We sell small radio-controlled toys under our own brand and have them made under contract. Our range lacks a pocket-sized mini quadcopter toy drone for living rooms, sold for ages eight and up.

1. Size: no more than 75 x 75 x 25 mm, ready to fly.
2. Mass: 12 g ready to fly.
3. Flight: 0.08 h (just under 5 minutes) of lively flying per charge, from a 3.7 V supply, at a mean draw of 6.7 W. Full throttle must lift at least 1.4 times its own weight, so that it can flip and recover.
4. Charging: within 90 minutes from our existing USB lead, which has a two-pin plug at 1.25 mm pitch and delivers 4.2 V at 0.15 A.
5. Radio: it works with our 2.4 GHz handset at 25 m indoors.
6. Walls: drifting level against a flat wall, it must not touch with its blades. Whatever protects them gets broken, so the owner must be able to replace it without tools.
7. Falls: it flies again after a fall of 1.5 m onto a hard floor. Parts that snap off and go back on are acceptable.
8. Orientation: a child can tell front from rear, by day and in a dim room.
9. Safety: the cell can't be taken out without a tool. A jammed propeller must not overheat anything. EN 71-1 and EN IEC 62115 apply.
10. Volume and cost: 200,000 a year, at no more than 5 US dollars each from the factory, without handset and charging lead.
11. Maker: a toy moulder with a hand assembly line. It fills thin shells down to 0.6 mm in nylon, 0.7 mm in polypropylene and 0.9 mm in ABS, and short walls down to 0.5 mm. It wants no wet glue on the line.

**Design reasoning**

**What 75 mm leaves for the propellers**

The width limit sets the rotors. From the centre to a side there are 37.5 mm for half the rotor spacing, the blade radius and a margin for wall protection. With 2.7 mm of margin and 0.87 mm between each disc and the centreline, the largest radius is (37.5 - 2.7 - 0.87) / 2 = 17.0 mm. I take 16.8 mm, with the axes 25 mm from the centre on the diagonals. They stand 35.4 mm apart, so neighbouring discs clear each other by just over 1.7 mm.

**Where the grams go**

Four motors weigh 4 x 1.4 = 5.6 g and the cell 3.7 g. That leaves 2.7 g of the 12 for everything else, and two thin shells alone take about 2.5 g. I expect 13.8 g in all.

The cell is the obvious place to save. It holds 0.15 Ah x 3.7 V = 0.555 Wh, which at 6.7 W lasts 0.083 h. Taking 1.8 g out of it would leave about 0.285 Wh, or 0.043 h. Flight time matters more to a child than 1.8 g, so I keep the cell and report the mass as a miss.

**Direct drive from brushed motors**

Hovering takes 13.8 / 4 = 3.5 g of thrust a rotor, plus about 0.6 g for the wash on arm and guard. That is 0.040 N over a disc of 887 mm², an ideal power of 0.17 W. Small thick blades need more: I estimate 0.15 mN·m at about 25,500 rpm, or 0.4 W at the shaft. Full throttle should take 0.25 mN·m at 31,000 rpm.

A coreless motor of 6 x 12 mm is rated at 0.2 mN·m, with a peak of 0.4, so it hovers within its rating and exceeds it in lively flight, for under five minutes a charge; its heating is to be tested. Its speed should fit too. It turns at 48,000 rpm without load on 3.7 V, or 0.74 mN·m per ampere. On a sagging 3.3 V, 0.25 mN·m takes 0.34 A and loses 0.75 V in its 2.2 ohm. The remaining 2.55 V gives 33,000 rpm before friction. At 31,000 rpm only 0.07 A is left for friction, so the top speed is to be tested.

A reducer would therefore add mass and parts for nothing. Brushless motors would need a three-phase driver each, where a brushed one needs one transistor and a diode. At 5 dollars, that settles it. The motor's two sintered sleeves carry the shaft, and the thrust of some 0.06 N is small for them.

**One board between two shells**

The board could be the frame, with the motors held in its arms and the cell strapped beneath. That is light, but the child could pull the cell out, and glass-epoxy thick enough to grip motors is heavy. I close two shells round an X-shaped board of 0.5 mm instead. The motors pass through its rings with 0.1 mm all round, and the shells carry them.

Flight loads are tiny: 0.06 N at 25 mm is 1.5 N·mm in an arm. The least wall that fills sets the thickness, so I compare mass per area:

- polypropylene: 0.7 mm x 0.9 = 0.63 mg/mm²
- nylon: 0.6 mm x 1.13 = 0.68 mg/mm²
- ABS: 0.9 mm x 1.05 = 0.95 mg/mm²

Polypropylene wins, and it takes the bending of snaps well. Screw pockets and lead channels go down to 0.5 mm.

Both shells are injection moulded and part at a seam 10.4 mm above the floor. They butt there with their full 0.7 mm walls. A tongue under a lip would line them up, but would split that wall into about 0.3 mm each, and the maker fills even short walls only down to 0.5 mm. The motors centre the caps instead, and a slight step may show along the flanks. Latch windows and leg slots are formed where the mould halves meet; only two small windows in the belly need slides. Each pod of the lower shell ends below in three legs, so the craft stands on twelve feet at its corners with its belly 1 mm clear.

**Holding a motor without glue**

Each can stands on a ledge at 3.4 mm, between four ribs that are 0.1 mm tight across its diameter. The cap of the upper shell centres its top. Four small pads under the cap's lip overlap the can's face by 0.04 mm and crush to clamp it. Where the mouldings vary by more than that, the ribs alone must hold the can. Whether their grip outlasts creep beside a warm motor is to be tested; if not, the pads must be deeper.

The cup under the ledge is open by 5 mm. It vents the motor, and a support can back the can through it while the propeller is pressed on.

**Blades and hubs**

Nylon fills at 0.6 mm, against 0.7 for polypropylene. On a chord of 5 mm, the widest of the blade, that is 12 % thickness rather than 14 %. The blade thins to 0.5 mm at its tip and no further: 0.35 mm would cut the air more cleanly, but is 0.15 mm under what the maker fills in short walls. The propellers are injection moulded from two tools, one for each direction, and each tool runs both white and blue. White marks the front and blue the rear. Like directions sit on the diagonals so that their torques cancel. A dot under each anticlockwise blade matches a dot on its arm.

The shaft enters the hub by 2.9 mm and crushes three flats. A jammed motor gives 1.7 A x 0.74 = 1.25 mN·m, or 3.1 N at the shaft's surface. I estimate the press fit at 17 N or more, still to be tested.

**Guards as spare parts**

Guards moulded in one with the upper shell would save four snaps, but one broken rim would scrap the shell. Four separate polypropylene loops from one tool answer the brief better. Each has an open collar that snaps on a cap, and a key on the cap sets its direction.

The rim reaches 19.5 mm from the motor's axis, 2.7 mm beyond the blade tips. It lies about 4 mm below the blades' lowest edges, so a bent guard has room.

**Current, switch and leads**

Four jammed motors would draw 4 x 1.7 = 6.8 A, and the cell gives 3 A continuously (20 C). The controller reads the total current, narrows the pulses to stay under 3 A, and stops all motors after 0.3 s of jamming.

A slide switch that fits the rear edge carries only 0.3 A. It therefore switches only the gate of a main transistor. The two-pin socket sits above it in one stepped notch. Four lamps, one in each arm, shine down through small windows; those in front are white and those behind are red, since the propellers' colours fade in a dim room.

Each motor's two leads loop under the can, rise in a channel of the pod and pass a keyway in the board's ring. They are soldered from above, which saves plugs. The aerial is a quarter-wave wire of 31 mm, bent under the dome.

**Fitting the cell**

The 8.5 x 16 x 17 mm pouch lies on the belly's floor. Its protection board adds 2 mm of length, is lower than the pouch and lies under the switch. A 2 mm foam pad, squeezed to 1.55 mm, holds the cell down and takes up 0.7 mm of swelling.

**Order of assembly and service**

1. Solder socket and switch to the board; stick pad and cell beneath and solder the cell's leads.
2. Lower this core onto two pegs and four posts of the lower shell.
3. Press the motors down through the rings and solder their leads while the top is open.
4. Snap on the upper shell by four hooks, and drive four 1 x 3 mm screws from below. They clamp the board between posts and bosses.
5. Snap on the guards and press on the propellers.

The owner changes guards and propellers by hand. A motor or cell needs a screwdriver and a soldering iron.

**Check against the brief**

1. Size: met, 74.4 x 74.4 x 23.4 mm over guards and hubs.
2. Mass: missed, 13.8 g against 12. The walls are at the maker's limit and the cell is needed for flight time. Before release the buyer must say whether 13.8 g will do, since saving the difference in the cell would cost nearly half the flight.
3. Flight: to be tested. 0.083 h uses the whole charge at 3.7 V. The 0.08 h asked needs a mean of 6.7 x 0.08 / 0.15 = 3.57 V, and the cell may sag to 3.3 V. Unless its discharge curve shows that mean, it must be larger, at more mass. I estimate 6 g of thrust a rotor; less the wash, which grows with thrust to about 0.9 g, that is 5.1 / 3.45 = 1.48 times the weight, against 1.4. Should the motors fall short or overheat, stronger ones are needed.
4. Charging: the socket has the plug's two pins and pitch; whether the housings mate is to be tested. 0.15 Ah at 0.15 A is an hour plus a tail; to be tested.
5. Radio: to be tested; the aerial's match is not yet tuned.
6. Walls: met when level. The guards lie below the blades, so beyond about 25 degrees of tilt a blade can touch first. Removal by hand, at an estimated 6 N, is to be tested.
7. Falls: to be tested. A guard's rim probably yields at 2 to 3 N up or down. The fall brings 0.0138 x 9.81 x 1.5 = 0.2 J, or 20 N over 10 mm, so a rim that lands first may stay bent. It must be thicker than its 0.75 mm, or be shown to come off first.
8. Orientation: by day the propellers' colours show it at rest. Whether a child can tell them when they blur in flight is to be tested; otherwise the front guards need their own colour. In a dim room the white and red lamps must show it; that is to be tested, since they shine downward.
9. Safety: the screws keep the cell in. Jam protection and both standards are to be tested. The blades turn open above the guards, so their danger to fingers must be assessed under EN 71-1; it may call for a ring at their height.
10. Volume and cost: not costed. Brushed direct drive, one board, soldered leads and shared tools serve it. Before release the parts must be priced against 5 dollars, and cavities and line time worked out for 200,000 craft, with 800,000 guards, a year.
11. Maker: to be tested at the blades' trailing edges. Nothing needs wet glue. The shells' main walls keep to its limits, at the seam too, where they butt at 0.7 mm. The blade tips are 0.5 mm thick, the least it fills in short walls, but the trailing edges taper to 0.22 mm. Whether they fill is to be tested; if they don't, they must be thickened, at some cost in thrust.

design.py (build123d, millimetres) builds the pieces and their assembly, and ends with product, the parts list, where each made piece names the folder of its shop programs. Its other words: bodies: what moves as one, the first standing still; joins: how the copies of a body hold; joints: a tree, each at 0 in the pose drawn; holds_by: the pair that keeps a setting, or hand, or load; cables: drawn only; order: each copy with the way it comes from, and how far; show: about six seconds of the product at work; yearly: how many are made in a year; spec: the ratings, loads, sizes and flows of such a product; drives: what moves each axis; balances: it walks, flies, swims or balances.

FILE: design.py
"""Mini quadcopter toy, 75 mm class: two moulded shells round an X-shaped board, four coreless motors, four loop guards.

The front (white propellers) is at -y. A pod's own frame has x outward along its arm and z on the motor's axis.
"""

import math
from bisect import bisect
from functools import cache
from itertools import accumulate, pairwise

from build123d import *


# Layout. For each rotor: the angle of its arm, the angle of its blades at rest, its hand (1 anticlockwise from above).
ARM = 25  # centre to motor axis
ROTORS = {"front left": (315, 40, -1), "front right": (225, 144, 1), "rear right": (135, 44, -1), "rear left": (45, 137, 1)}
SEAM = 10.4  # where the shells butt with their full walls
WALL = 0.7
SHORT_WALL = 0.5  # of screw pockets, ties, lead channels and the cups under the motors
DRAFT = 1

# Skins. A row is a level: z, half width at the waist along x and along y, centre x and y of the corner, corner radius.
DOME = [
    (SEAM, 10.4, 10.6, 15.5, 15.5, 2.75),
    (11.8, 10.25, 10.4, 15.3, 15.3, 2.6),
    (13.1, 10.0, 10.1, 15.0, 15.0, 2.3),
    (14.1, 9.7, 9.75, 13.9, 13.9, 1.5),
    (15.1, 9.4, 9.4, 11.5, 11.5, 1.55),
    (16.1, 9.0, 9.0, 9.4, 9.4, 1.7),
    (17.0, 8.6, 8.6, 7.7, 7.7, 1.8),
    (17.6, 8.1, 8.1, 6.5, 6.5, 1.9),
    (17.9, 6.6, 6.6, 5.0, 5.0, 1.9),
    (18.3, 3.6, 3.6, 2.1, 2.1, 1.7),
    (18.4, 1.6, 1.6, 0.6, 0.6, 0.95),
]
BELLY = [
    DOME[0],
    (8.7, 10.3, 10.57, 15.2, 15.2, 2.6),
    (7.4, 10.0, 10.55, 14.4, 14.4, 2.0),
    (6.6, 9.8, 10.53, 11.7, 12.0, 1.8),
    (5.6, 9.5, 10.51, 10.1, 10.7, 1.8),
    (4.2, 9.1, 10.48, 8.5, 9.6, 1.9),
    (2.6, 8.7, 10.45, 7.1, 8.7, 1.9),
    (1.4, 8.3, 10.2, 6.4, 8.3, 1.9),
    (1.0, 7.6, 9.5, 6.0, 7.9, 1.5),
]
DOME_ROOM = [  # one wall inside the dome
    (SEAM - 0.3, 9.75, 9.95, 15.6, 15.6, 2.1),
    (11.7, 9.55, 9.7, 15.3, 15.3, 1.9),
    (12.7, 9.35, 9.5, 15.1, 15.1, 1.7),
    (13.4, 9.2, 9.3, 14.05, 14.05, 1.1),
    (14.4, 8.9, 8.95, 12.0, 12.0, 0.9),
    (15.4, 8.55, 8.55, 9.6, 9.6, 1.25),
    (16.3, 8.15, 8.15, 7.9, 7.9, 1.4),
    (16.85, 7.9, 7.9, 6.75, 6.75, 1.6),
    (17.2, 6.7, 6.7, 5.1, 5.1, 1.85),
    (17.6, 3.4, 3.4, 2.1, 2.1, 1.5),
    (17.7, 1.55, 1.55, 0.65, 0.65, 0.85),
]
BELLY_ROOM = [  # one wall inside the belly
    (SEAM + 0.8, 9.74, 9.92, 15.7, 15.7, 2.1),
    (9.0, 9.63, 9.88, 15.3, 15.3, 1.97),
    (8.1, 9.47, 9.86, 14.65, 14.65, 1.5),
    (7.3, 9.26, 9.84, 12.05, 12.3, 1.35),
    (6.2, 8.96, 9.82, 10.25, 10.8, 1.25),
    (4.7, 8.52, 9.79, 8.6, 9.65, 1.3),
    (3.0, 8.1, 9.76, 7.1, 8.7, 1.3),
    (2.0, 7.8, 9.65, 6.5, 8.4, 1.3),
    (1.7, 7.45, 9.35, 6.1, 8.0, 1.25),
]
VENT_Y, VENT_Z, VENT_L, VENT_H = 6.5, 3.7, 3, 2.1  # window on the cell's taped end; floor and ends are closed, and the far side has the same window
MARK_AT, MARK_R, MARK_H, MARK_STATION = (18.7, -2.3, 12.5), 0.5, 0.15, 3  # a dot on the arm of each anticlockwise rotor; another lies under each of its blades
LAMP_AT, LAMP_WINDOW = 19, 1.8  # each lamp shines down through a window in its arm

# Motor: coreless 6 x 12 with a 0.8 shaft
MOTOR_D, MOTOR_L, MOTOR_NOSE, SHAFT_D, SHAFT_OUT = 6, 12, 2.2, 0.8, 4
MOTOR_SEAT = 3.4  # ledge under the can
MOTOR_FACE = MOTOR_SEAT + MOTOR_L
GRIP_RIBS, GRIP_W, GRIP_L, GRIP_PRESS = 4, 0.7, 4.2, 0.1  # ribs that grip the can in its pod
CAP_PLAY, RING_PLAY, LIP_PLAY = 0.1, 0.2, 0.2  # round the can in the cap and in the board, and over its face
LIP_Z = MOTOR_FACE + LIP_PLAY
CRUSH_PADS, CRUSH_ANGLE, CRUSH = 4, 14, 0.04  # pads under the cap's lip clamp the can on its ledge

# Pods
POD_R = 4.7
SHOULDER_Z = 14
CAP_R, CAP_HOLE = 3.75, 4.6
CAP_TOP = LIP_Z + WALL
KEY_R, KEY_H = 4.4, 0.9  # stands in the gap of the guard's collar
RIM_Z = 8.7
BARREL_R, CUP_R, CUP_Z = 4.2, 3.25, 1.7
LEG_ANGLES = (-90, 0, 90)
LEG_AT, LEG_BACK_R, LEG_FOOT_R, LEG_TOP_R = 2.8, 3.2, 3.9, 4.4
SLOT_ANGLES, SLOT_W, SLOT_TOP, SLOT_CORNER = (-45, 45), 1.5, 4.3, 0.5
LEDGE_R = 2.5  # the ledge reaches in under the whole width of the can's rim
CHANNEL_R, CHANNEL_W, CHANNEL_Z = 4.7, 3.2, 3.3  # the motor's leads rise in it
LATCH_R, LATCH_TOP, LATCH_BAR, LATCH_SILL, LATCH_CORNER = 4.75, 12.2, 0.7, 9.5, 1.4
LATCH_ANGLE, WINDOW_ANGLE, HOOK_ANGLE, HOOK_BARB = 64, 38, 32, 0.3
SNAP_PLAY = 0.15  # behind each hook, so that it catches at the limits of both mouldings
HOOK_TOP, HOOK_LAND = LATCH_TOP - LATCH_BAR - SNAP_PLAY, 0.2

# Guard. It is a spare part: it snaps on with 2 to 3 N, and a pull of about 6 N at the collar or a hard knock on the rim lifts it off.
GUARD_R, GUARD_RIM, GUARD_SPOKE, GUARD_ANGLE = 19.5, 2.2, 1.9, 62
GUARD_T, GUARD_ROOT = 0.75, 1.2  # flat on top; underneath it thickens from the rim to the collar
GUARD_TOP, GUARD_CORNER, GUARD_INNER_CORNER, GUARD_BLEND, GUARD_EDGE = 1.4, 3.2, 1.5, 0.7, 0.35
COLLAR_R, COLLAR_H, COLLAR_GAP, COLLAR_PRESS = 4.55, 1.5, 3, 0.1
BARB_H, BARB_TOP, BARB_LAND, BARB_ANGLE, BARB_BACK = 0.35, 1.4, 0.15, 32, 55  # two barbs in the collar, with backs that slope to the pull, snap into windows of the cap

# Propeller
HUB_Z, HUB_R, HUB_H = 16.5, 1.3, 6.9
HUB_BORE, HUB_FLATS, HUB_PRESS = 0.85, 3, 0.06  # the shaft crushes the flats of a bore that is free between them
HUB_CORE = 0.6  # cores the hub above the shaft's end
FLANGE_R, FLANGE_H, FLANGE_BLEND = 2.05, 0.3, 0.45
BLADE_Z, CAMBER, BLADE_NOSE, BLADE_TAIL = 4, 0.05, 0.3, 0.22  # the nose's radius is that share of the thickness; the tail is the trailing edge's thickness
# A station: radius, width in plan, pitch angle, thickness. The blades are aerofoils, 12 % thick at their widest, that flare into the hub.
BLADE = [(0.5, 2, 28, 1.2), (1.4, 2.35, 28, 0.8), (2.4, 2.75, 28, 0.6), (4, 3.45, 27, 0.6), (6, 4.2, 25, 0.6),
         (9, 4.7, 22, 0.6), (12, 4.4, 19, 0.6), (14.5, 3.5, 17, 0.6), (16, 2.3, 16, 0.5), (16.8, 0.9, 16, 0.5)]

# Board, of four layers
BOARD_Z, BOARD_T = 11.8, 0.5
BOARD_TOP = BOARD_Z + BOARD_T
BOARD_WAIST, BOARD_FLANK, RING_R = 9.2, 17.5, 3.7
TAB_W, TAB_WAIST = 9, 10.7  # at the rear a tab carries the switch out to the skin
PEG_AT, PEG_D, PEG_PLAY = (9.6, -5.5), 0.9, 0.1  # two pegs of the lower shell stand in notches of its edge
KEYWAY_AT, KEYWAY_W = 21.7, 1.4  # in each ring, over the pod's channel: the leads ride in it as the motor is pressed in
LEAD_AT, LEAD_PITCH, LEAD_HOLE, LEAD_D = 20.2, 1.3, 0.5, 0.5  # motor leads, from the centre along each arm
CELL_LEAD_AT, CELL_LEAD_HOLE, CELL_LEAD_D = (8.5, 2.95), 0.7, 0.7
AERIAL_AT, AERIAL_HOLE, AERIAL_D, AERIAL_L, AERIAL_RISE = (8.1, -0.5), 0.5, 0.5, 31, 4  # insulated solid wire, a quarter wave at 2.44 GHz

# Screws, thread-forming 1 x 3 with a small pan head, two diameters deep in their bosses
SCREW_AT, SCREW_D, SCREW_L, SCREW_PITCH, SCREW_HEAD, SCREW_HEAD_H = 16, 1, 3, 0.35, 1.8, 0.5
SCREW_SEAT = BOARD_TOP + 2 * SCREW_D - SCREW_L
SCREW_CLEAR, SCREW_PILOT, SCREW_POCKET = 1.2, 0.8, 2.7  # the pocket takes a PH000 driver
BOSS_D, PILOT_TOP = 2, SCREW_SEAT + SCREW_L + 0.5
TIE_AT, TIE_W = 16.4, 1.2  # each post of the lower shell is joined to both walls of its arm where they come nearest

# Cell 851617 at its largest, 19 long with its head. It lies on the belly's floor
CELL_T, CELL_W, CELL_L, CELL_EDGE = 8.5, 16, 17, 2.5
HEAD_L, HEAD_T, TAPE_LAP, TAPE = 2, 7, 3, 0.05  # tabs and protection board, taped to the pouch's end; the head lies under the switch
CELL_Z, CELL_END = BELLY_ROOM[-1][0] + TAPE, (CELL_L - HEAD_L) / 2
# Soft foam covers the cell and the parts over it. It is squeezed to 1.55, and takes up the 0.7 by which the cell swells
PAD_L, PAD_W, PAD_T, PAD_CORNER = 15.5, 12.5, 2, 1.5

# Power switch (C&K PCM12SMTR) under the board, its face flush with the skin, and charging socket (Molex PicoBlade 53261-0271) on it
SWITCH_Y, SWITCH_L, SWITCH_W, SWITCH_H, SWITCH_FRONT = 9, 6.7, 2.6, 1.4, 1.6
SWITCH_PEGS, SWITCH_PEG_HOLE = ((-1.5, 0.33), (1.5, 0.33)), 0.9
LEVER_W, LEVER_H, LEVER_OUT, LEVER_TRAVEL = 1.3, 0.8, 1.5, 1.5
SOCKET_Y, SOCKET_W, SOCKET_L, SOCKET_H, SOCKET_FRONT, SOCKET_PITCH = 7.3, 4.25, 4.2, 3.4, 2.6, 1.25
EARS_Y, EARS_W, EARS_L, EARS_H = 0.8, 7.25, 2.8, 2  # the socket's two ears, which hold its solder tabs
NOTCH_PLAY = 0.3  # round the tab, the switch, the socket and its ears

ON_FOOT = (Align.CENTER, Align.CENTER, Align.MIN)
HANGING = (Align.CENTER, Align.CENTER, Align.MAX)


def on_arm(angle, reach=ARM, z=0):
    """A frame on the arm at that angle, x outward; at the motor's axis unless another reach is given."""
    return Rot(0, 0, angle) * Pos(reach, 0, z)


def on_arms(reach=ARM, z=0):
    return [on_arm(angle, reach, z) for angle, _, _ in ROTORS.values()]


def lean(height):
    """What the draft adds over that height."""
    return height * math.tan(math.radians(DRAFT))


def contour(z, waist_x, waist_y, x, y, r):
    """One level of a skin: four round corners, joined by tangent arcs that come in to the waists."""
    side = 2 * math.atan((waist_x - x - r) / y)
    end = math.pi / 2 - 2 * math.atan((waist_y - y - r) / x)
    turns = [side, end, math.pi - end, math.pi - side, math.pi + side, math.pi + end, 2 * math.pi - end, 2 * math.pi - side, 2 * math.pi + side]
    signs = [(1, 1), (1, 1), (-1, 1), (-1, 1), (-1, -1), (-1, -1), (1, -1), (1, -1), (1, 1)]
    points = [Vector(i * x + r * math.cos(t), j * y + r * math.sin(t), z) for t, (i, j) in zip(turns, signs)]
    ways = [Vector(-math.sin(t), math.cos(t)) for t in turns]
    edges = []
    for k in range(8):
        handle = (points[k + 1] - points[k]).length / (3 * math.cos((turns[k + 1] - turns[k]) / 4) ** 2)
        edges.append(Edge.make_bezier(points[k], points[k] + ways[k] * handle, points[k + 1] - ways[k + 1] * handle, points[k + 1]))
    return Face(Wire(edges))


def between(a, b, t):
    return [p + (q - p) * t for p, q in zip(a, b)]


def skin(rows, sections=40):
    """A smooth body through the levels: the corners between them are eased, and the sections lie at even steps, since a loft through uneven ones ripples."""
    for _ in range(4):
        rows = [rows[0], *[between(a, b, t) for a, b in pairwise(rows) for t in (0.25, 0.75)][1:-1], rows[-1]]
    run = [0, *accumulate(math.dist(a, b) for a, b in pairwise(rows))]
    spots = [(bisect(run, s := run[-1] * k / (sections - 1)) - 1, s) for k in range(sections - 1)]
    levels = [*(between(rows[i], rows[i + 1], (s - run[i]) / (run[i + 1] - run[i])) for i, s in spots), rows[-1]]
    with BuildPart() as body:
        loft([contour(*level) for level in levels])
    return body.part


def turned(points, angle=360):
    """A profile of (radius, z) or (radius, z, fillet), revolved about z and centred on +x."""
    with BuildPart() as body:
        with BuildSketch(Plane.XZ.rotated((0, 0, -angle / 2))) as profile:
            Polygon(*[point[:2] for point in points], align=None)
            for r, z, radius in (point for point in points if len(point) == 3):
                fillet(profile.vertices().sort_by_distance((r, z, 0))[0], radius)
        revolve(axis=Axis.Z, revolution_arc=angle)
    return body.part


def upper_pod():
    """Shoulder and cap over a motor, with the latch's hook outside and the guard's key inside."""
    barb = LATCH_R + HOOK_BARB
    with BuildPart() as pod:
        add(turned([(0, SEAM), (POD_R, SEAM), (POD_R - 0.1, SHOULDER_Z - 0.9, 1.2), (CAP_R + 0.3, SHOULDER_Z), (CAP_R, SHOULDER_Z), (CAP_R, CAP_TOP, 0.6), (0, CAP_TOP)]))
        add(turned([(POD_R - WALL / 2, SEAM), (LATCH_R, SEAM), (barb, HOOK_TOP - HOOK_LAND), (barb, HOOK_TOP), (POD_R - WALL / 2, HOOK_TOP)], HOOK_ANGLE))
        with BuildSketch(Plane.XY.offset(SHOULDER_Z - 0.6)):
            with Locations((-KEY_R, 0)):
                RectangleRounded(KEY_R, COLLAR_GAP - 0.2, 0.3, align=(Align.MIN, Align.CENTER))
        extrude(amount=KEY_H + 0.6, taper=DRAFT)
    return pod.part


def barb_windows():
    """The two windows in a cap that the guard's collar covers; they are open to the inside of the pod."""
    top = SHOULDER_Z + BARB_TOP + 0.05
    with BuildPart() as windows:
        with PolarLocations(0, 2, 90):
            add(turned([(CAP_HOLE / 2, SEAM), (CAP_R, SEAM), (CAP_R, top), (CAP_HOLE / 2, top)], BARB_ANGLE + 14))
    return windows.part


def rear_notch(depth=5):
    """The opening at the rear, from inside the wall outward: wide for the switch and the board's tab, then stepped in over the socket's ears to the charging plug."""
    sill = BOARD_Z - SWITCH_H - NOTCH_PLAY
    with BuildPart() as notch:
        with BuildSketch(Plane.XZ.offset(-SOCKET_Y)) as outline:
            with Locations((0, sill)):
                for wide, top in ((TAB_W, BOARD_TOP), (EARS_W, BOARD_TOP + EARS_H), (SOCKET_W, BOARD_TOP + SOCKET_H)):
                    high = top + NOTCH_PLAY - sill
                    Trapezoid(wide + 2 * NOTCH_PLAY + lean(high), high, 90 - DRAFT, align=(Align.CENTER, Align.MIN))
            fillet(outline.vertices().filter_by(lambda v: v.Y > BOARD_TOP), 0.3)
        extrude(amount=-depth)
    return notch.part


def cap_room():
    """The room in an upper pod: round the board's ring, a lead-in and bore for the can, and the lip with its pads."""
    bore, inner, hole = (MOTOR_D + CAP_PLAY) / 2, POD_R - WALL, CAP_HOLE / 2
    pad = turned([(hole, LIP_Z), (hole + 0.05, MOTOR_FACE - CRUSH), (POD_R, MOTOR_FACE - CRUSH), (POD_R, LIP_Z)], CRUSH_ANGLE)
    with BuildPart() as room:
        add(turned([(0, SEAM - 1), (inner + 0.03, SEAM - 1), (inner - 0.07, SHOULDER_Z - 1.1), (bore + 0.03, SHOULDER_Z - 0.2), (bore, LIP_Z),
                    (hole, LIP_Z), (hole + 0.1, CAP_TOP + 1), (0, CAP_TOP + 1)]))
        with PolarLocations(0, CRUSH_PADS, 180 / CRUSH_PADS):
            add(pad, mode=Mode.SUBTRACT)
        add(barb_windows())
    return room.part


@cache
def make_upper_shell():
    reach, aside, high = MARK_AT
    with BuildPart() as room:
        add(skin(DOME_ROOM))
        with Locations(*on_arms(SCREW_AT, BOARD_TOP)):  # screw bosses, each tied to both walls of its arm
            Cone(BOSS_D / 2, BOSS_D / 2 + lean(5) / 2, 5, align=ON_FOOT, mode=Mode.SUBTRACT)
        with BuildSketch(Plane.XY.offset(BOARD_TOP + 1.3)):
            with Locations(*on_arms(SCREW_AT)):
                Rectangle(SHORT_WALL, 2 * POD_R)
        extrude(amount=3, taper=-DRAFT, mode=Mode.SUBTRACT)
    with BuildPart() as shell:
        add(skin(DOME))
        with Locations(*on_arms()):
            add(upper_pod())
        add(room.part, mode=Mode.SUBTRACT)
        with Locations(*on_arms()):
            add(cap_room(), mode=Mode.SUBTRACT)
        with Locations(*[on_arm(angle, reach, high) * Pos(0, aside + MARK_H - MARK_R) for angle, _, hand in ROTORS.values() if hand > 0]):
            Sphere(MARK_R, mode=Mode.SUBTRACT)
        with Locations(*on_arms(SCREW_AT)):  # pilot holes with a lead-in
            add(turned([(0, BOARD_TOP - 0.1), (SCREW_D / 2 + 0.1, BOARD_TOP - 0.1), (SCREW_PILOT / 2, BOARD_TOP + 0.25),
                        (SCREW_PILOT / 2, PILOT_TOP), (0, PILOT_TOP)]), mode=Mode.SUBTRACT)
        add(rear_notch(), mode=Mode.SUBTRACT)
    return shell.part


def leg_slots():
    """The two slots between a pod's legs, square through the wall of its cup."""
    with BuildPart() as slots:
        for angle in SLOT_ANGLES:
            with BuildSketch(Plane.YZ.rotated((0, 0, angle)).offset(LEDGE_R - SHORT_WALL)) as outline:
                Trapezoid(SLOT_W + 2 * lean(SLOT_TOP), SLOT_TOP, 90 - DRAFT, align=(Align.CENTER, Align.MIN))
                fillet(outline.vertices().group_by(Axis.Y)[-1], SLOT_CORNER)
            extrude(amount=LEG_TOP_R - LEDGE_R + SHORT_WALL)
    return slots.part


def air_grooves():
    """A groove that leaves one wall behind each leg, and vents the room round the can through the cup."""
    foot, top, slope = CUP_Z, RIM_Z + 0.8, (LEG_TOP_R - LEG_FOOT_R) / (RIM_Z + 0.3)
    with BuildPart() as grooves:
        with Locations(*[on_arm(angle, LEG_AT, foot) for angle in LEG_ANGLES]):
            Cone(*(LEG_FOOT_R - LEG_AT + slope * z - WALL for z in (foot, top)), top - foot, align=ON_FOOT)
    return grooves.part


def lower_pod():
    """Rim, barrel and cup under a motor, with three legs, the lead channel and the latch loop."""
    with BuildPart() as latch:
        add(turned([(POD_R - 0.3, RIM_Z + 0.2), (LATCH_R + WALL, SEAM), (LATCH_R + WALL - 0.05, LATCH_TOP, 0.3), (LATCH_R + 0.2, LATCH_TOP),
                    (LATCH_R, LATCH_TOP - 0.4), (LATCH_R, SEAM), (POD_R - 0.3, SEAM)], LATCH_ANGLE))
        add(turned([(0, RIM_Z), (2 * POD_R, RIM_Z), (2 * POD_R, LATCH_TOP - LATCH_BAR), (0, LATCH_TOP - LATCH_BAR)], WINDOW_ANGLE), mode=Mode.SUBTRACT)
        with BuildSketch(Plane.YZ):  # the loop's round shoulders
            with Locations((0, LATCH_TOP + 0.1)):
                RectangleRounded(2 * (LATCH_R + WALL) * math.sin(math.radians(LATCH_ANGLE / 2)) + 0.1, LATCH_TOP, LATCH_CORNER, align=(Align.CENTER, Align.MAX))
        extrude(amount=2 * POD_R, mode=Mode.INTERSECT)
    with BuildPart() as pod:
        add(turned([(0, CUP_Z), (CUP_R, CUP_Z, 0.3), (MOTOR_D / 2 + WALL, MOTOR_SEAT, 8), (BARREL_R, RIM_Z), (POD_R - 0.05, RIM_Z, 0.25), (POD_R, SEAM), (0, SEAM)]))
        with Locations(*[on_arm(angle, LEG_AT) for angle in LEG_ANGLES]):
            add(turned([(0, 0), (LEG_FOOT_R - LEG_AT, 0, 0.25), (LEG_TOP_R - LEG_AT, RIM_Z + 0.3), (0, RIM_Z + 0.3)], 180))
        Cone(LEG_BACK_R, LEG_BACK_R - lean(CUP_Z), CUP_Z, align=ON_FOOT, mode=Mode.SUBTRACT)
        with BuildSketch(Plane.XY.offset(CHANNEL_Z)):
            with Locations((-CHANNEL_R, 0)):
                RectangleRounded(CHANNEL_R, CHANNEL_W, 0.9, align=(Align.MIN, Align.CENTER))
        extrude(amount=RIM_Z - CHANNEL_Z - 0.4, taper=-DRAFT)
        add(leg_slots(), mode=Mode.SUBTRACT)
        add(turned([(0, LATCH_SILL), (2 * POD_R, LATCH_SILL), (2 * POD_R, LATCH_TOP), (0, LATCH_TOP)], WINDOW_ANGLE), mode=Mode.SUBTRACT)
        add(latch.part)
    return pod.part


def motor_socket():
    """The room in a lower pod: ledge and grip ribs for the can, and the way of its leads."""
    crest, inner, top = (MOTOR_D - GRIP_PRESS) / 2, POD_R - WALL, MOTOR_SEAT + GRIP_L
    with BuildPart() as rib:
        with BuildSketch(Plane.XZ):
            Polygon((crest, MOTOR_SEAT), (BARREL_R, MOTOR_SEAT), (BARREL_R, top + 2 * (BARREL_R - crest)), (crest, top), align=None)
        extrude(amount=GRIP_W / 2, both=True)
    with BuildPart() as room:
        add(turned([(0, MOTOR_SEAT), (MOTOR_D / 2 + 0.03, MOTOR_SEAT), (BARREL_R - WALL + 0.03, RIM_Z + 0.3), (inner - 0.03, RIM_Z + 0.7), (inner, SEAM + 0.1), (0, SEAM + 0.1)]))
        add(air_grooves())
        add(turned([(0, CUP_Z), (CUP_R - SHORT_WALL, CUP_Z), (LEDGE_R, MOTOR_SEAT), (0, MOTOR_SEAT)]))
        with PolarLocations(0, GRIP_RIBS, 180 / GRIP_RIBS):
            add(rib.part, mode=Mode.SUBTRACT)
        with BuildSketch(Plane.XY.offset(CHANNEL_Z)) as way:
            with Locations((SHORT_WALL - CHANNEL_R, 0)):
                RectangleRounded(CHANNEL_R - SHORT_WALL, CHANNEL_W - 2 * SHORT_WALL, 0.4, align=(Align.MIN, Align.CENTER))
        extrude(way.sketch, amount=RIM_Z - CHANNEL_Z, taper=-DRAFT)
        extrude(way.sketch, amount=CUP_Z - CHANNEL_Z - 0.5)
    return room.part


def vent(side, depth=4):
    """The window in one side of the belly, from inside the wall outward."""
    with BuildPart() as window:
        with BuildSketch(Plane.YZ.offset(side * (CELL_W / 2 - 1.2))):
            with Locations((VENT_Y, VENT_Z)):
                RectangleRounded(VENT_L, VENT_H, 0.6)
        extrude(amount=side * depth)
    return window.part


def on_pegs(z=0):
    """A frame at each of the board's two pegs, x outward."""
    x, y = PEG_AT
    return [Pos(side * x, y, z) * Rot(0, 0, 90 - 90 * side) for side in (1, -1)]


@cache
def make_lower_shell():
    pocket, free, floor, peg = SCREW_POCKET / 2, SCREW_CLEAR / 2, SEAM - 0.1, PEG_D / 2
    post = turned([(0, 0), (pocket + SHORT_WALL + lean(BOARD_Z) / 2, 0), (pocket + SHORT_WALL, BOARD_Z, 0.5), (0, BOARD_Z)])
    with BuildPart() as room:
        add(skin(BELLY_ROOM))
        with Locations(*on_arms(SCREW_AT)):
            add(post, mode=Mode.SUBTRACT)
        with BuildSketch(Plane.XY.offset(SEAM)):
            with Locations(*on_arms(TIE_AT)):
                Rectangle(TIE_W, 2 * POD_R)
        extrude(amount=-SEAM, taper=-DRAFT, mode=Mode.SUBTRACT)
        with BuildSketch(Plane.XY.offset(floor)):  # ribs under the pegs
            with Locations(*on_pegs()):
                SlotCenterPoint((1, 0), (0, 0), PEG_D)
        extrude(amount=-floor / 2, taper=-DRAFT, mode=Mode.SUBTRACT)
    with BuildPart() as shell:
        add(skin(BELLY))
        with Locations(*on_arms(SCREW_AT)):  # posts under the board
            add(split(post, Plane.XY.offset(floor), mode=Mode.PRIVATE))
        with Locations(*on_arms()):
            add(lower_pod())
        add(room.part, mode=Mode.SUBTRACT)
        with Locations(*on_arms()):
            add(motor_socket(), mode=Mode.SUBTRACT)
        with Locations(*on_arms(SCREW_AT)):  # pocket, lead-in and free hole for each screw
            add(turned([(0, 0), (pocket + lean(SCREW_SEAT) / 2, 0), (pocket, SCREW_SEAT - 0.3), (SCREW_HEAD / 2 + 0.05, SCREW_SEAT), (free, SCREW_SEAT), (free, BOARD_Z), (0, BOARD_Z)]), mode=Mode.SUBTRACT)
        with Locations(*on_pegs()):
            add(turned([(0, floor), (peg, floor), (peg, BOARD_TOP), (peg - 0.15, BOARD_TOP + 0.4), (0, BOARD_TOP + 0.4)]))
        with Locations(*on_arms(LAMP_AT)):
            Cylinder(LAMP_WINDOW / 2, RIM_Z, align=ON_FOOT, mode=Mode.SUBTRACT)
        for side in (1, -1):
            add(vent(side), mode=Mode.SUBTRACT)
        add(rear_notch(), mode=Mode.SUBTRACT)
    return shell.part


def sector(apex, reach):
    """A wedge of the guard's angle that opens toward +x from (apex, 0), cut off at that reach from the motor's axis."""
    x, y = 2 * reach * math.cos(math.radians(GUARD_ANGLE)), 2 * reach * math.sin(math.radians(GUARD_ANGLE))
    with BuildSketch() as wedge:
        Polygon((apex, 0), (apex + x, -y), (3 * reach, 0), (apex + x, y), align=None)
        with Locations(Rot(0, 0, 180)):
            Circle(reach, mode=Mode.INTERSECT)
    return wedge.sketch


def guard_taper():
    """The shallow cone under a guard's spokes and rim."""
    slope, reach = (GUARD_ROOT - GUARD_T) / (GUARD_R - COLLAR_R), GUARD_R + 1
    apex = GUARD_TOP - GUARD_ROOT - slope * COLLAR_R
    return turned([(0, -1), (reach, -1), (reach, apex + slope * reach), (0, apex)])


@cache
def make_guard():
    bore, crest, web = CAP_R - COLLAR_PRESS / 2, CAP_R - BARB_H, COLLAR_R - 0.1
    land = BARB_TOP - BARB_H / math.tan(math.radians(BARB_BACK))

    def at_collar(corner):
        return math.hypot(corner.X, corner.Y) < COLLAR_R

    with BuildSketch() as windows:
        add(sector(GUARD_SPOKE / math.sin(math.radians(GUARD_ANGLE)), GUARD_R - GUARD_RIM))
        Rectangle(2 * GUARD_R, GUARD_SPOKE, mode=Mode.SUBTRACT)
        fillet(windows.vertices().group_by(Axis.X)[1], GUARD_INNER_CORNER)
        fillet(windows.vertices().group_by(Axis.X)[-1], GUARD_RIM / 2)
        Circle(web, mode=Mode.SUBTRACT)
        fillet(windows.vertices().filter_by(at_collar), GUARD_BLEND)
    with BuildPart() as guard:
        with BuildSketch() as loop:
            add(sector(0, GUARD_R))
            fillet(loop.vertices().group_by(Axis.X)[-1], GUARD_CORNER)
            Circle(web)
            fillet(loop.vertices().filter_by(at_collar).group_by(Axis.X)[-1], 2 * GUARD_BLEND)
            add(windows.sketch, mode=Mode.SUBTRACT)
        extrude(amount=GUARD_TOP)
        add(guard_taper(), mode=Mode.SUBTRACT)
        fillet(guard.edges().filter_by(Axis.Z, reverse=True), GUARD_EDGE)
        add(turned([(0, 0), (COLLAR_R, 0, 0.2), (COLLAR_R, COLLAR_H, 0.3), (0, COLLAR_H)]))
        add(turned([(0, 0), (bore + 0.15, 0), (bore, 0.3), (bore, COLLAR_H), (0, COLLAR_H)]), mode=Mode.SUBTRACT)
        with PolarLocations(0, 2, 90):
            add(turned([(bore + 0.4, 0), (bore + 0.4, BARB_TOP - 0.1), (CAP_R, BARB_TOP), (crest, land), (crest, land - BARB_LAND), (bore + 0.05, 0)], BARB_ANGLE))
        with Locations((-COLLAR_R, 0)):
            Box(COLLAR_R, COLLAR_GAP, COLLAR_H, align=ON_FOOT, mode=Mode.SUBTRACT)
    return guard.part


def mean_line(station, hand, share):
    """A point of a blade's mean line, which runs from the centre of the nose (share 0, the high edge) to that of the tail (1)."""
    r, wide, pitch, thick = station
    span = wide - BLADE_NOSE * thick - BLADE_TAIL / 2
    ahead = wide / 2 - BLADE_NOSE * thick - share * span
    return Vector(r, hand * ahead, BLADE_Z + ahead * math.tan(math.radians(pitch)) + 4 * CAMBER * span * share * (1 - share))


def blade_section(station, hand):
    """A cambered aerofoil with a round nose and a thin trailing edge."""
    thick, mean = station[-1], Edge.make_three_point_arc(*(mean_line(station, hand, share) for share in (0, 0.5, 1)))
    halves = {0: BLADE_NOSE * thick, 0.5: thick / 2, 1: BLADE_TAIL / 2}
    upper, lower = ([mean @ share + (mean % share).cross(Vector(side * hand, 0, 0)) * half for share, half in halves.items()] for side in (1, -1))
    nose, tail = mean @ 0 - (mean % 0) * halves[0], mean @ 1 + (mean % 1) * halves[1]
    return Face(Wire([Edge.make_three_point_arc(*points) for points in (upper, (upper[2], tail, lower[2]), lower[::-1], (lower[0], nose, upper[0]))]))


@cache
def make_propeller(hand):
    bore, flat = HUB_BORE / 2, (SHAFT_D - HUB_PRESS) / 2
    deep = MOTOR_FACE + SHAFT_OUT - HUB_Z  # the shaft's end stops on the bore's shoulder
    with BuildPart() as blade:
        loft([blade_section(station, hand) for station in BLADE])
        if hand > 0:
            with Locations(mean_line(BLADE[MARK_STATION], hand, 0.5) - Vector(0, 0, BLADE[MARK_STATION][-1] / 2 + MARK_H)):
                Cone(MARK_R * 0.6, MARK_R * 0.7, MARK_H + 0.3, align=ON_FOOT)
    with BuildPart() as propeller:
        add(turned([(0, 0.9), (bore + 0.2, 0), (FLANGE_R, 0), (FLANGE_R - 0.03, FLANGE_H), (HUB_R, FLANGE_H + FLANGE_BLEND, 0.6),
                    (HUB_R, BLADE_Z + 1), (HUB_R - 0.05, HUB_H, 1), (0, HUB_H)]))
        with BuildSketch():
            Circle(bore)
            RegularPolygon(flat, HUB_FLATS, major_radius=False, mode=Mode.INTERSECT)
        extrude(amount=deep, mode=Mode.SUBTRACT)
        with PolarLocations(0, 2):
            add(blade.part)
        Cone(HUB_CORE / 2, HUB_CORE / 2 - lean(HUB_H) / 2, HUB_H - HUB_R, align=ON_FOOT, mode=Mode.SUBTRACT)
    return propeller.part


def make_propeller_cw():
    return make_propeller(-1)


def make_propeller_ccw():
    return make_propeller(1)


def board_outline():
    """The routed shape: hollow flanks, a ring with a keyway round each motor, the switch's tab and the pegs' notches."""
    with BuildSketch() as tab:
        Rectangle(TAB_W, 2 * TAB_WAIST, align=(Align.CENTER, Align.MIN))
        with Locations((0, TAB_WAIST + BOARD_FLANK)):
            Circle(BOARD_FLANK, mode=Mode.SUBTRACT)
    with BuildSketch() as outline:
        RegularPolygon(ARM * math.sqrt(2), 4, rotation=45)
        with PolarLocations(BOARD_WAIST + BOARD_FLANK, 4):
            Circle(BOARD_FLANK, mode=Mode.SUBTRACT)
        Circle(ARM, mode=Mode.INTERSECT)
        with Locations(*on_arms()):
            Circle(RING_R)
        fillet(outline.vertices().filter_by(lambda v: ARM - RING_R < math.hypot(v.X, v.Y) < ARM), 0.5)
        add(tab.sketch)
        fillet(outline.vertices().filter_by(lambda v: abs(abs(v.X) - TAB_W / 2) < 0.01), 0.4)
        with Locations(*on_arms()):
            Circle((MOTOR_D + RING_PLAY) / 2, mode=Mode.SUBTRACT)
        with Locations(*on_arms(KEYWAY_AT)):
            SlotCenterPoint((1, 0), (0, 0), KEYWAY_W, mode=Mode.SUBTRACT)
        with Locations(*on_pegs()):
            SlotCenterPoint((1, 0), (0, 0), PEG_D + PEG_PLAY, mode=Mode.SUBTRACT)
    return outline.sketch


def make_control_board():
    with BuildPart() as board:
        extrude(board_outline(), amount=BOARD_T)
        with Locations(*on_arms(SCREW_AT)):
            Hole(SCREW_CLEAR / 2)
        with Locations(*on_arms(LEAD_AT)), GridLocations(0, LEAD_PITCH, 1, 2):
            Hole(LEAD_HOLE / 2)
        with Locations((0, CELL_LEAD_AT[1])), GridLocations(2 * CELL_LEAD_AT[0], 0, 2, 1):
            Hole(CELL_LEAD_HOLE / 2)
        with Locations(AERIAL_AT):
            Hole(AERIAL_HOLE / 2)
        with Locations((0, SWITCH_Y)), Locations(*SWITCH_PEGS):
            Hole(SWITCH_PEG_HOLE / 2)
    return board.part


def make_cell_pad():
    with BuildPart() as pad:
        with BuildSketch():
            RectangleRounded(PAD_W, PAD_L, PAD_CORNER)
        extrude(amount=PAD_T)
    return pad.part


def pouch(length, thick, skin=0):
    """A length of the cell along y, from the pouch's rear end, with that much tape round it."""
    with BuildPart() as piece:
        with BuildSketch(Plane.XZ.offset(-CELL_END)):
            with Locations((0, -skin)):
                RectangleRounded(CELL_W + 2 * skin, thick + 2 * skin, CELL_EDGE + skin, align=(Align.CENTER, Align.MIN))
        extrude(amount=-length)
        if not skin:
            fillet(piece.faces().sort_by(Axis.Y)[-1 if length > 0 else 0].edges(), 0.9)
    return piece.part


def make_cell():
    return pouch(-CELL_L, CELL_T)


def make_cell_head():
    with BuildPart() as head:
        add(pouch(-TAPE_LAP, CELL_T, TAPE))
        add(pouch(2 * TAPE, CELL_T, TAPE))
        add(pouch(HEAD_L, HEAD_T))
        add(make_cell(), mode=Mode.SUBTRACT)
    return head.part


def make_motor_can():
    with BuildPart() as can:
        Cylinder(MOTOR_D / 2, MOTOR_L, align=HANGING)
        fillet(can.edges().group_by(Axis.Z)[-1], 0.4)  # drawn can: rounded at the front, rolled over the brush cap at the rear
        chamfer(can.edges().group_by(Axis.Z)[0], 0.1)
        Cylinder(MOTOR_NOSE / 2, 0.5, align=ON_FOOT)
        with Locations((0, 0, -MOTOR_L)):
            Cylinder(MOTOR_D / 2 - 0.5, 0.8, mode=Mode.SUBTRACT)
        with PolarLocations(MOTOR_D * 0.3, 3, 90):
            Hole(0.35, 0.6)  # vent dimples
        with Locations((0, 0, 0.5)):
            Hole(SHAFT_D / 2 + 0.03, MOTOR_L - 1.5)  # the two sintered sleeves
    return can.part


def make_motor_shaft():
    with BuildPart() as shaft:
        with Locations((0, 0, SHAFT_OUT)):
            Cylinder(SHAFT_D / 2, SHAFT_OUT + MOTOR_L - 3, align=HANGING)
        chamfer(shaft.edges().group_by(Axis.Z)[-1], 0.1)
    return shaft.part


def make_switch_body():
    """Hangs under the board, z = 0 on its underside; the lever leaves toward +y."""
    with BuildPart() as body:
        with Locations((0, SWITCH_FRONT - SWITCH_W / 2)):
            Box(SWITCH_L, SWITCH_W, SWITCH_H, align=HANGING)
        with Locations((0, SWITCH_FRONT, -SWITCH_H / 2)):
            Box(LEVER_W + LEVER_TRAVEL, 2, LEVER_H + 0.1, mode=Mode.SUBTRACT)
        with Locations(*SWITCH_PEGS):
            Cylinder(SWITCH_PEG_HOLE / 2 - 0.07, 0.5, align=ON_FOOT)
        with Locations(*[(x, -1.4) for x in (-2.25, 0.75, 2.25)]):  # terminals
            Box(0.4, 1.2, 0.15, align=HANGING)
        with Locations((0, 0.33)), GridLocations(SWITCH_L + 0.4, 2.1, 2, 2):  # solder tabs of the frame
            Box(0.8, 0.4, 0.15, align=HANGING)
    return body.part


def make_switch_lever():
    """Drawn at OFF, the -x end of its travel."""
    with BuildPart() as lever:
        with Locations((-LEVER_TRAVEL / 2, SWITCH_FRONT - 0.95, -SWITCH_H / 2)):
            Box(LEVER_W, LEVER_OUT + 0.95, LEVER_H, align=(Align.CENTER, Align.MIN, Align.CENTER))
        chamfer(lever.faces().sort_by(Axis.Y)[-1].edges().filter_by(Axis.Z), 0.2)
    return lever.part


def make_charging_socket():
    """Molex PicoBlade 53261-0271, mouth toward +y."""
    with BuildPart() as socket:
        with Locations((0, SOCKET_FRONT - SOCKET_L / 2)):
            Box(SOCKET_W, SOCKET_L, SOCKET_H, align=ON_FOOT)
        with Locations((0, EARS_Y)):
            Box(EARS_W, EARS_L, EARS_H, align=ON_FOOT)
        with Locations((0, 0.5)):
            Box(SOCKET_W + 3.4, 2.2, 0.2, align=ON_FOOT)  # solder tabs
        with Locations((0, SOCKET_FRONT, SOCKET_H / 2)):
            Box(SOCKET_W - 1, 6.4, SOCKET_H - 1, mode=Mode.SUBTRACT)
        with Locations((0, SOCKET_FRONT - 3.2, SOCKET_H - 0.5)):
            Box(1.2, 3.2, 0.5, align=(Align.CENTER, Align.MIN, Align.MIN), mode=Mode.SUBTRACT)  # keyway
        with GridLocations(SOCKET_PITCH, 0, 2, 1):
            with Locations((0, 0.5, SOCKET_H / 2)):
                Box(0.3, 2.6, 0.5)  # pins
            with Locations((0, -2.1)):
                Box(0.3, 1.4, 0.25, align=ON_FOOT)  # tails
    return socket.part


def make_screw():
    r, head = SCREW_D / 2, SCREW_HEAD / 2
    with BuildPart() as screw:
        add(turned([(0, -SCREW_L), (0.7 * r, -SCREW_L), (r, SCREW_PITCH - SCREW_L), (r, 0), (head, 0), (head, SCREW_HEAD_H, 0.3), (0, SCREW_HEAD_H)]))
        with Locations((0, 0, SCREW_HEAD_H)), PolarLocations(0, 2, angular_range=180):
            Box(1.1, 0.25, 0.4, align=HANGING, mode=Mode.SUBTRACT)  # cross recess
    return screw.part


def rotor_at(name):
    angle, blades, _ = ROTORS[name]
    return on_arm(angle, z=HUB_Z) * Rot(0, 0, blades - angle)

if __name__ == "__main__":
    can, shaft, screw = make_motor_can(), make_motor_shaft(), make_screw()
    assembly = Compound(children=[
        Location() * make_lower_shell(),  # Lower shell-1
        Location() * make_upper_shell(),  # Upper shell-1
        *[place * make_guard() for place in on_arms(z=SHOULDER_Z)],  # Guard
        rotor_at("front left") * make_propeller_cw(),  # White propeller CW-1
        rotor_at("front right") * make_propeller_ccw(),  # White propeller CCW-1
        rotor_at("rear right") * make_propeller_cw(),  # Blue propeller CW-1
        rotor_at("rear left") * make_propeller_ccw(),  # Blue propeller CCW-1
        *[place * can for place in on_arms(z=MOTOR_FACE)],  # Motor can
        *[place * shaft for place in on_arms(z=MOTOR_FACE)],  # Motor shaft
        Location((0, 0, BOARD_Z)) * make_control_board(),  # Control board-1
        Location((0, SWITCH_Y, BOARD_Z)) * make_switch_body(),  # Switch body-1
        Location((0, SWITCH_Y, BOARD_Z)) * make_switch_lever(),  # Switch lever-1
        Location((0, SOCKET_Y, BOARD_TOP)) * make_charging_socket(),  # Charging socket-1
        Location((0, -HEAD_L / 2, BOARD_Z - PAD_T)) * make_cell_pad(),  # Cell pad-1
        Location((0, 0, CELL_Z)) * make_cell(),  # Cell-1
        Location((0, 0, CELL_Z)) * make_cell_head(),  # Cell head-1
        *[place * Rot(180, 0, 0) * screw for place in on_arms(SCREW_AT, SCREW_SEAT)],  # Screw
    ])


def motor_lead(angle, side, finish):
    """From the brush cap, under the can, up the channel, through the ring's keyway and over to its pad, where it is soldered from above."""
    apart, rise = side * 0.3, WALL + LEAD_D - CHANNEL_R
    way = [((-0.5, apart, MOTOR_SEAT + 0.4), (0, 0, -1)), (((rise - 0.5) / 2, apart, MOTOR_SEAT - 1.1), (-1, 0, 0)), ((rise, apart, MOTOR_SEAT + 0.4), (0, 0, 1)),
           ((rise, apart, BOARD_Z), (0, 0, 1)), ((LEAD_AT - ARM, side * LEAD_PITCH / 2, BOARD_TOP + LEAD_D / 2), (-1, 0, -0.4))]
    return {"d": LEAD_D, "finish": finish, "through": [["frame", (on_arm(angle) * Pos(*at)).position, Vector(to).rotate(Axis.Z, angle)] for at, to in way]}


def cell_lead(side, finish):
    """From the cell's head, forward between cell and wall, and up into its hole."""
    x, y = CELL_LEAD_AT
    start = CELL_Z + HEAD_T - CELL_EDGE
    way = [((side * CELL_W / 2, CELL_END + HEAD_L / 2, start), (side, -0.5, 0.5)), ((side * (x + 0.2), CELL_END - 2, start + 2), (0, -1, 0.6)), ((side * x, y, BOARD_Z), (0, 0, 1))]
    return {"d": CELL_LEAD_D, "finish": finish, "through": [["frame", at, to] for at, to in way]}


def aerial(bend=3, across=8, heading=210):
    """Up from its hole, across the front of the dome and back along the far flank, clear of the board's copper and of the cell."""
    up, out, back = Vector(0, 0, 1), Vector(1, 0, 0).rotate(Axis.Z, heading), Vector(0, 1, 0)
    way = [(Vector(*AERIAL_AT, BOARD_TOP), up)]
    runs = [(AERIAL_RISE - bend, out), (across, back)]
    for straight, to in runs:
        at, toward = way[-1]
        at += toward * straight
        way += [(at, toward), (at + (toward + to) * bend * math.tan(math.radians(toward.get_angle(to) / 2)), to)]
    laid = sum(straight for straight, _ in runs) + bend * math.radians(up.get_angle(out) + out.get_angle(back))
    way.append((way[-1][0] + back * (AERIAL_L - laid), back))
    return {"d": AERIAL_D, "finish": "white pvc", "through": [["frame", at, to] for at, to in way]}


BLUE, WHITE, IVORY = "#0a8fc6 plastic", "#f1f2f7 plastic", "#efebe4 plastic"
MOTOR = "coreless motor 6 x 12, shaft 0.8, 3.7 V, 48000 rpm"
CELL = "lithium polymer pouch cell 851617, 3.7 V, 150 mAh, 20 C, 40 C in bursts, 19 long with protection board (6 A), leads"
SWITCH = "slide switch C&K PCM12SMTR, SPDT, surface mount, right angle, 6.7 x 2.6, 1.5 mm travel, 0.3 A"
PROPELLERS = dict(zip(ROTORS, ("White propeller CW-1", "White propeller CCW-1", "Blue propeller CW-1", "Blue propeller CCW-1")))
LEAD_COLOURS = {-1: ("red pvc", "blue pvc"), 1: ("white pvc", "black pvc")}
FOUR = range(1, 5)
UP, DOWN = [0, 0, 1], [0, 0, -1]


def spin(turns):
    """All four rotors, each its own way; turns for the front pair and for the rear pair."""
    return {name: 360 * hand * turns[name.startswith("rear")] for name, (_, _, hand) in ROTORS.items()}


product = {
    "name": "Mini quadcopter toy drone, 75 mm",
    "yearly": 200000,
    "pieces": {
        "Lower shell": {"folder": "lower_shell", "material": "PP", "finish": WHITE},
        "Upper shell": {"folder": "upper_shell", "material": "PP", "finish": BLUE},
        "Guard": {"folder": "guard", "material": "PP", "finish": WHITE},
        "White propeller CW": {"folder": "propeller_cw", "material": "PA6", "finish": IVORY},
        "White propeller CCW": {"folder": "propeller_ccw", "material": "PA6", "finish": IVORY},
        "Blue propeller CW": {"folder": "propeller_cw", "material": "PA6", "finish": BLUE},
        "Blue propeller CCW": {"folder": "propeller_ccw", "material": "PA6", "finish": BLUE},
        "Control board": {"folder": "control_board", "material": "FR4", "finish": "#1f62b0 plastic"},
        "Cell pad": {"folder": "cell_pad", "material": "foam", "finish": "black foam"},
        "Motor can": {"bought": MOTOR, "material": "steel, nickel plated", "finish": "nickel", "grams": 1.33},
        "Motor shaft": {"bought": MOTOR, "material": "stainless steel", "finish": "steel", "grams": 0.068},
        "Cell": {"bought": CELL, "material": "foil pouch, lithium polymer", "finish": "silver foil", "grams": 3.5},
        "Cell head": {"bought": CELL, "material": "tabs and circuit board under polyimide tape", "finish": "#b8921e plastic", "grams": 0.2},
        "Switch body": {"bought": SWITCH, "material": "stainless steel", "finish": "steel", "grams": 0.06},
        "Switch lever": {"bought": SWITCH, "material": "PA6", "finish": "black plastic", "grams": 0.005},
        "Charging socket": {"bought": "socket Molex PicoBlade 53261-0271, 2 pins, 1.25 mm, 1 A", "material": "PA6", "finish": "#e8e0c8 plastic", "grams": 0.08},
        "Screw": {"bought": f"thread-forming screw for plastics {SCREW_D} x {SCREW_L}, pan head {SCREW_HEAD}, cross recess PH000", "material": "steel", "finish": "zinc steel", "grams": 0.022,
                  "threads": [{"male": True, "d": SCREW_D, "pitch": -SCREW_PITCH, "from": [0, 0, 0], "to": [0, 0, -SCREW_L]}]},
    },
    "bodies": {
        "frame": ["Lower shell-1"],
        **{f"{name} rotor": [f"Motor shaft-{k}", PROPELLERS[name]] for k, name in zip(FOUR, ROTORS)},
        "switch lever": ["Switch lever-1"],
    },
    "joins": [
        ["Upper shell-1", "Lower shell-1", "snap"],
        *[[f"Motor can-{k}", "Lower shell-1", "press"] for k in FOUR],
        *[[f"Guard-{k}", "Upper shell-1", "snap"] for k in FOUR],
        *[[PROPELLERS[name], f"Motor shaft-{k}", "press"] for k, name in zip(FOUR, ROTORS)],
        ["Switch body-1", "Control board-1", "solder"],
        ["Charging socket-1", "Control board-1", "solder"],
        ["Cell pad-1", "Control board-1", "glue"],  # the pad comes with adhesive on both faces
        ["Cell-1", "Cell pad-1", "glue"],
    ],
    "joints": [
        *[{"name": name, "type": "hinge", "on": "frame", "moves": f"{name} rotor", "at": place.position, "axis": UP} for name, place in zip(ROTORS, on_arms(z=MOTOR_FACE))],
        {"name": "power", "type": "slide", "on": "frame", "moves": "switch lever", "at": [0, SWITCH_Y + SWITCH_FRONT, BOARD_Z - SWITCH_H / 2], "axis": [1, 0, 0],
         "range": [0, LEVER_TRAVEL], "holds_by": ["Switch lever-1", "Switch body-1"]},
    ],
    # Direct drive. Hovering takes 3.5 g a rotor and 0.6 g for the wash on arm and guard: 24,000 to 27,000 rpm, 0.15 mN m, and 0.2 to 0.5 W of heat in the motor.
    "drives": [{"joint": name, "by": [f"Motor can-{k}", f"Motor shaft-{k}"], "rated": 0.0002, "peak": 0.0004, "speed": 31000 * 6} for k, name in zip(FOUR, ROTORS)],
    "balances": True,
    # VBAT: the cell, 3.7 V, 1.1 A in hovering, 1.8 A in lively flight and 2.5 A at full throttle, through its own protection board,
    #   by two leads to the holes BT1, then on an inner plane to each motor. All of it returns through the shunt R16 and the main transistor Q5 (5 A, 20 A in pulses).
    # +2V8: regulator U4, 50 mA, which holds down to 2.9 V, for controller U1, gyro and accelerometer U2 and radio U3. The lamps D5 to D8 (white in front, red behind) lie on VBAT.
    # Motors M1 to M4 (front left, front right, rear right, rear left): 2.2 ohm, so 0.6 A each when turning and 1.7 A from rest or jammed; two leads to the pads
    #   beside the ring, switched on the low side by Q1 to Q4 (5.7 A) from the controller's timer, with flywheel diodes D1 to D4. No brakes or encoders.
    # Limits: the controller reads the shunt every millisecond and narrows the pulses to keep the sum under the cell's 3 A. Where the current stays above
    #   what turning rotors draw at that throttle for 0.3 s, one is jammed, and it stops all four. It also reads the cell's voltage and the thermistor above it.
    # Stop: the switch carries only the gate of Q5. At OFF, Q5 parts the cell from motors and controller alike, and the cell lies on the socket J1
    #   (4.2 V, 0.15 A from the charger in the USB lead, a separate item).
    # Radio: from U3 through balun and match to the wire aerial in hole AE1.
    "cables": [
        *[motor_lead(angle, side, finish) for angle, _, hand in ROTORS.values() for side, finish in zip((1, -1), LEAD_COLOURS[hand])],
        cell_lead(1, "red pvc"),
        cell_lead(-1, "black pvc"),
        aerial(),
    ],
    "order": [
        {"put": ["Lower shell-1"]},
        {"group": "core", "steps": [
            {"put": ["Control board-1"]},
            {"put": ["Charging socket-1"], "from": UP, "travel": 10},
            {"put": ["Switch body-1", "Switch lever-1"], "from": DOWN, "travel": 10},
            {"put": ["Cell pad-1"], "from": DOWN, "travel": 10},
            {"put": ["Cell-1", "Cell head-1"], "from": DOWN, "travel": 15},  # its leads are soldered with the switch at OFF
        ]},
        {"put": ["@core"], "from": UP, "travel": 20},  # onto its two pegs and four posts
        # One by one through the rings down to the ledges, each clocked by its leads, which lie up along the can in the keyway and are then soldered
        *[{"put": [f"Motor can-{k}", f"Motor shaft-{k}"], "from": UP, "travel": 15} for k in FOUR],
        {"put": ["Upper shell-1"], "from": UP, "travel": 15},
        {"put": [f"Screw-{k}" for k in FOUR], "from": DOWN, "travel": 16},
        {"put": [f"Guard-{k}" for k in FOUR], "from": UP, "travel": 10},
        {"put": list(PROPELLERS.values()), "from": UP, "travel": 8},  # each motor is backed through its open cup meanwhile
    ],
    "show": [
        {"move": {"power": LEVER_TRAVEL}, "seconds": 0.6},
        {"light": True, "seconds": 0.4},
        {"move": spin((1, 1)), "seconds": 1, "steady": True},  # spool up
        {"move": spin((6, 6)), "seconds": 2, "steady": True},  # all four alike, as in hovering
        {"move": spin((9, 11)), "seconds": 1.4, "steady": True},  # the rear pair faster, as in tipping forward
        {"move": spin((10, 12)), "seconds": 0.8},  # throttle down
    ],
    "spec": {"size": [75, 75, 25], "grams": 12, "volts": 3.7, "watts": 6.7, "run_hours": 0.08},
}
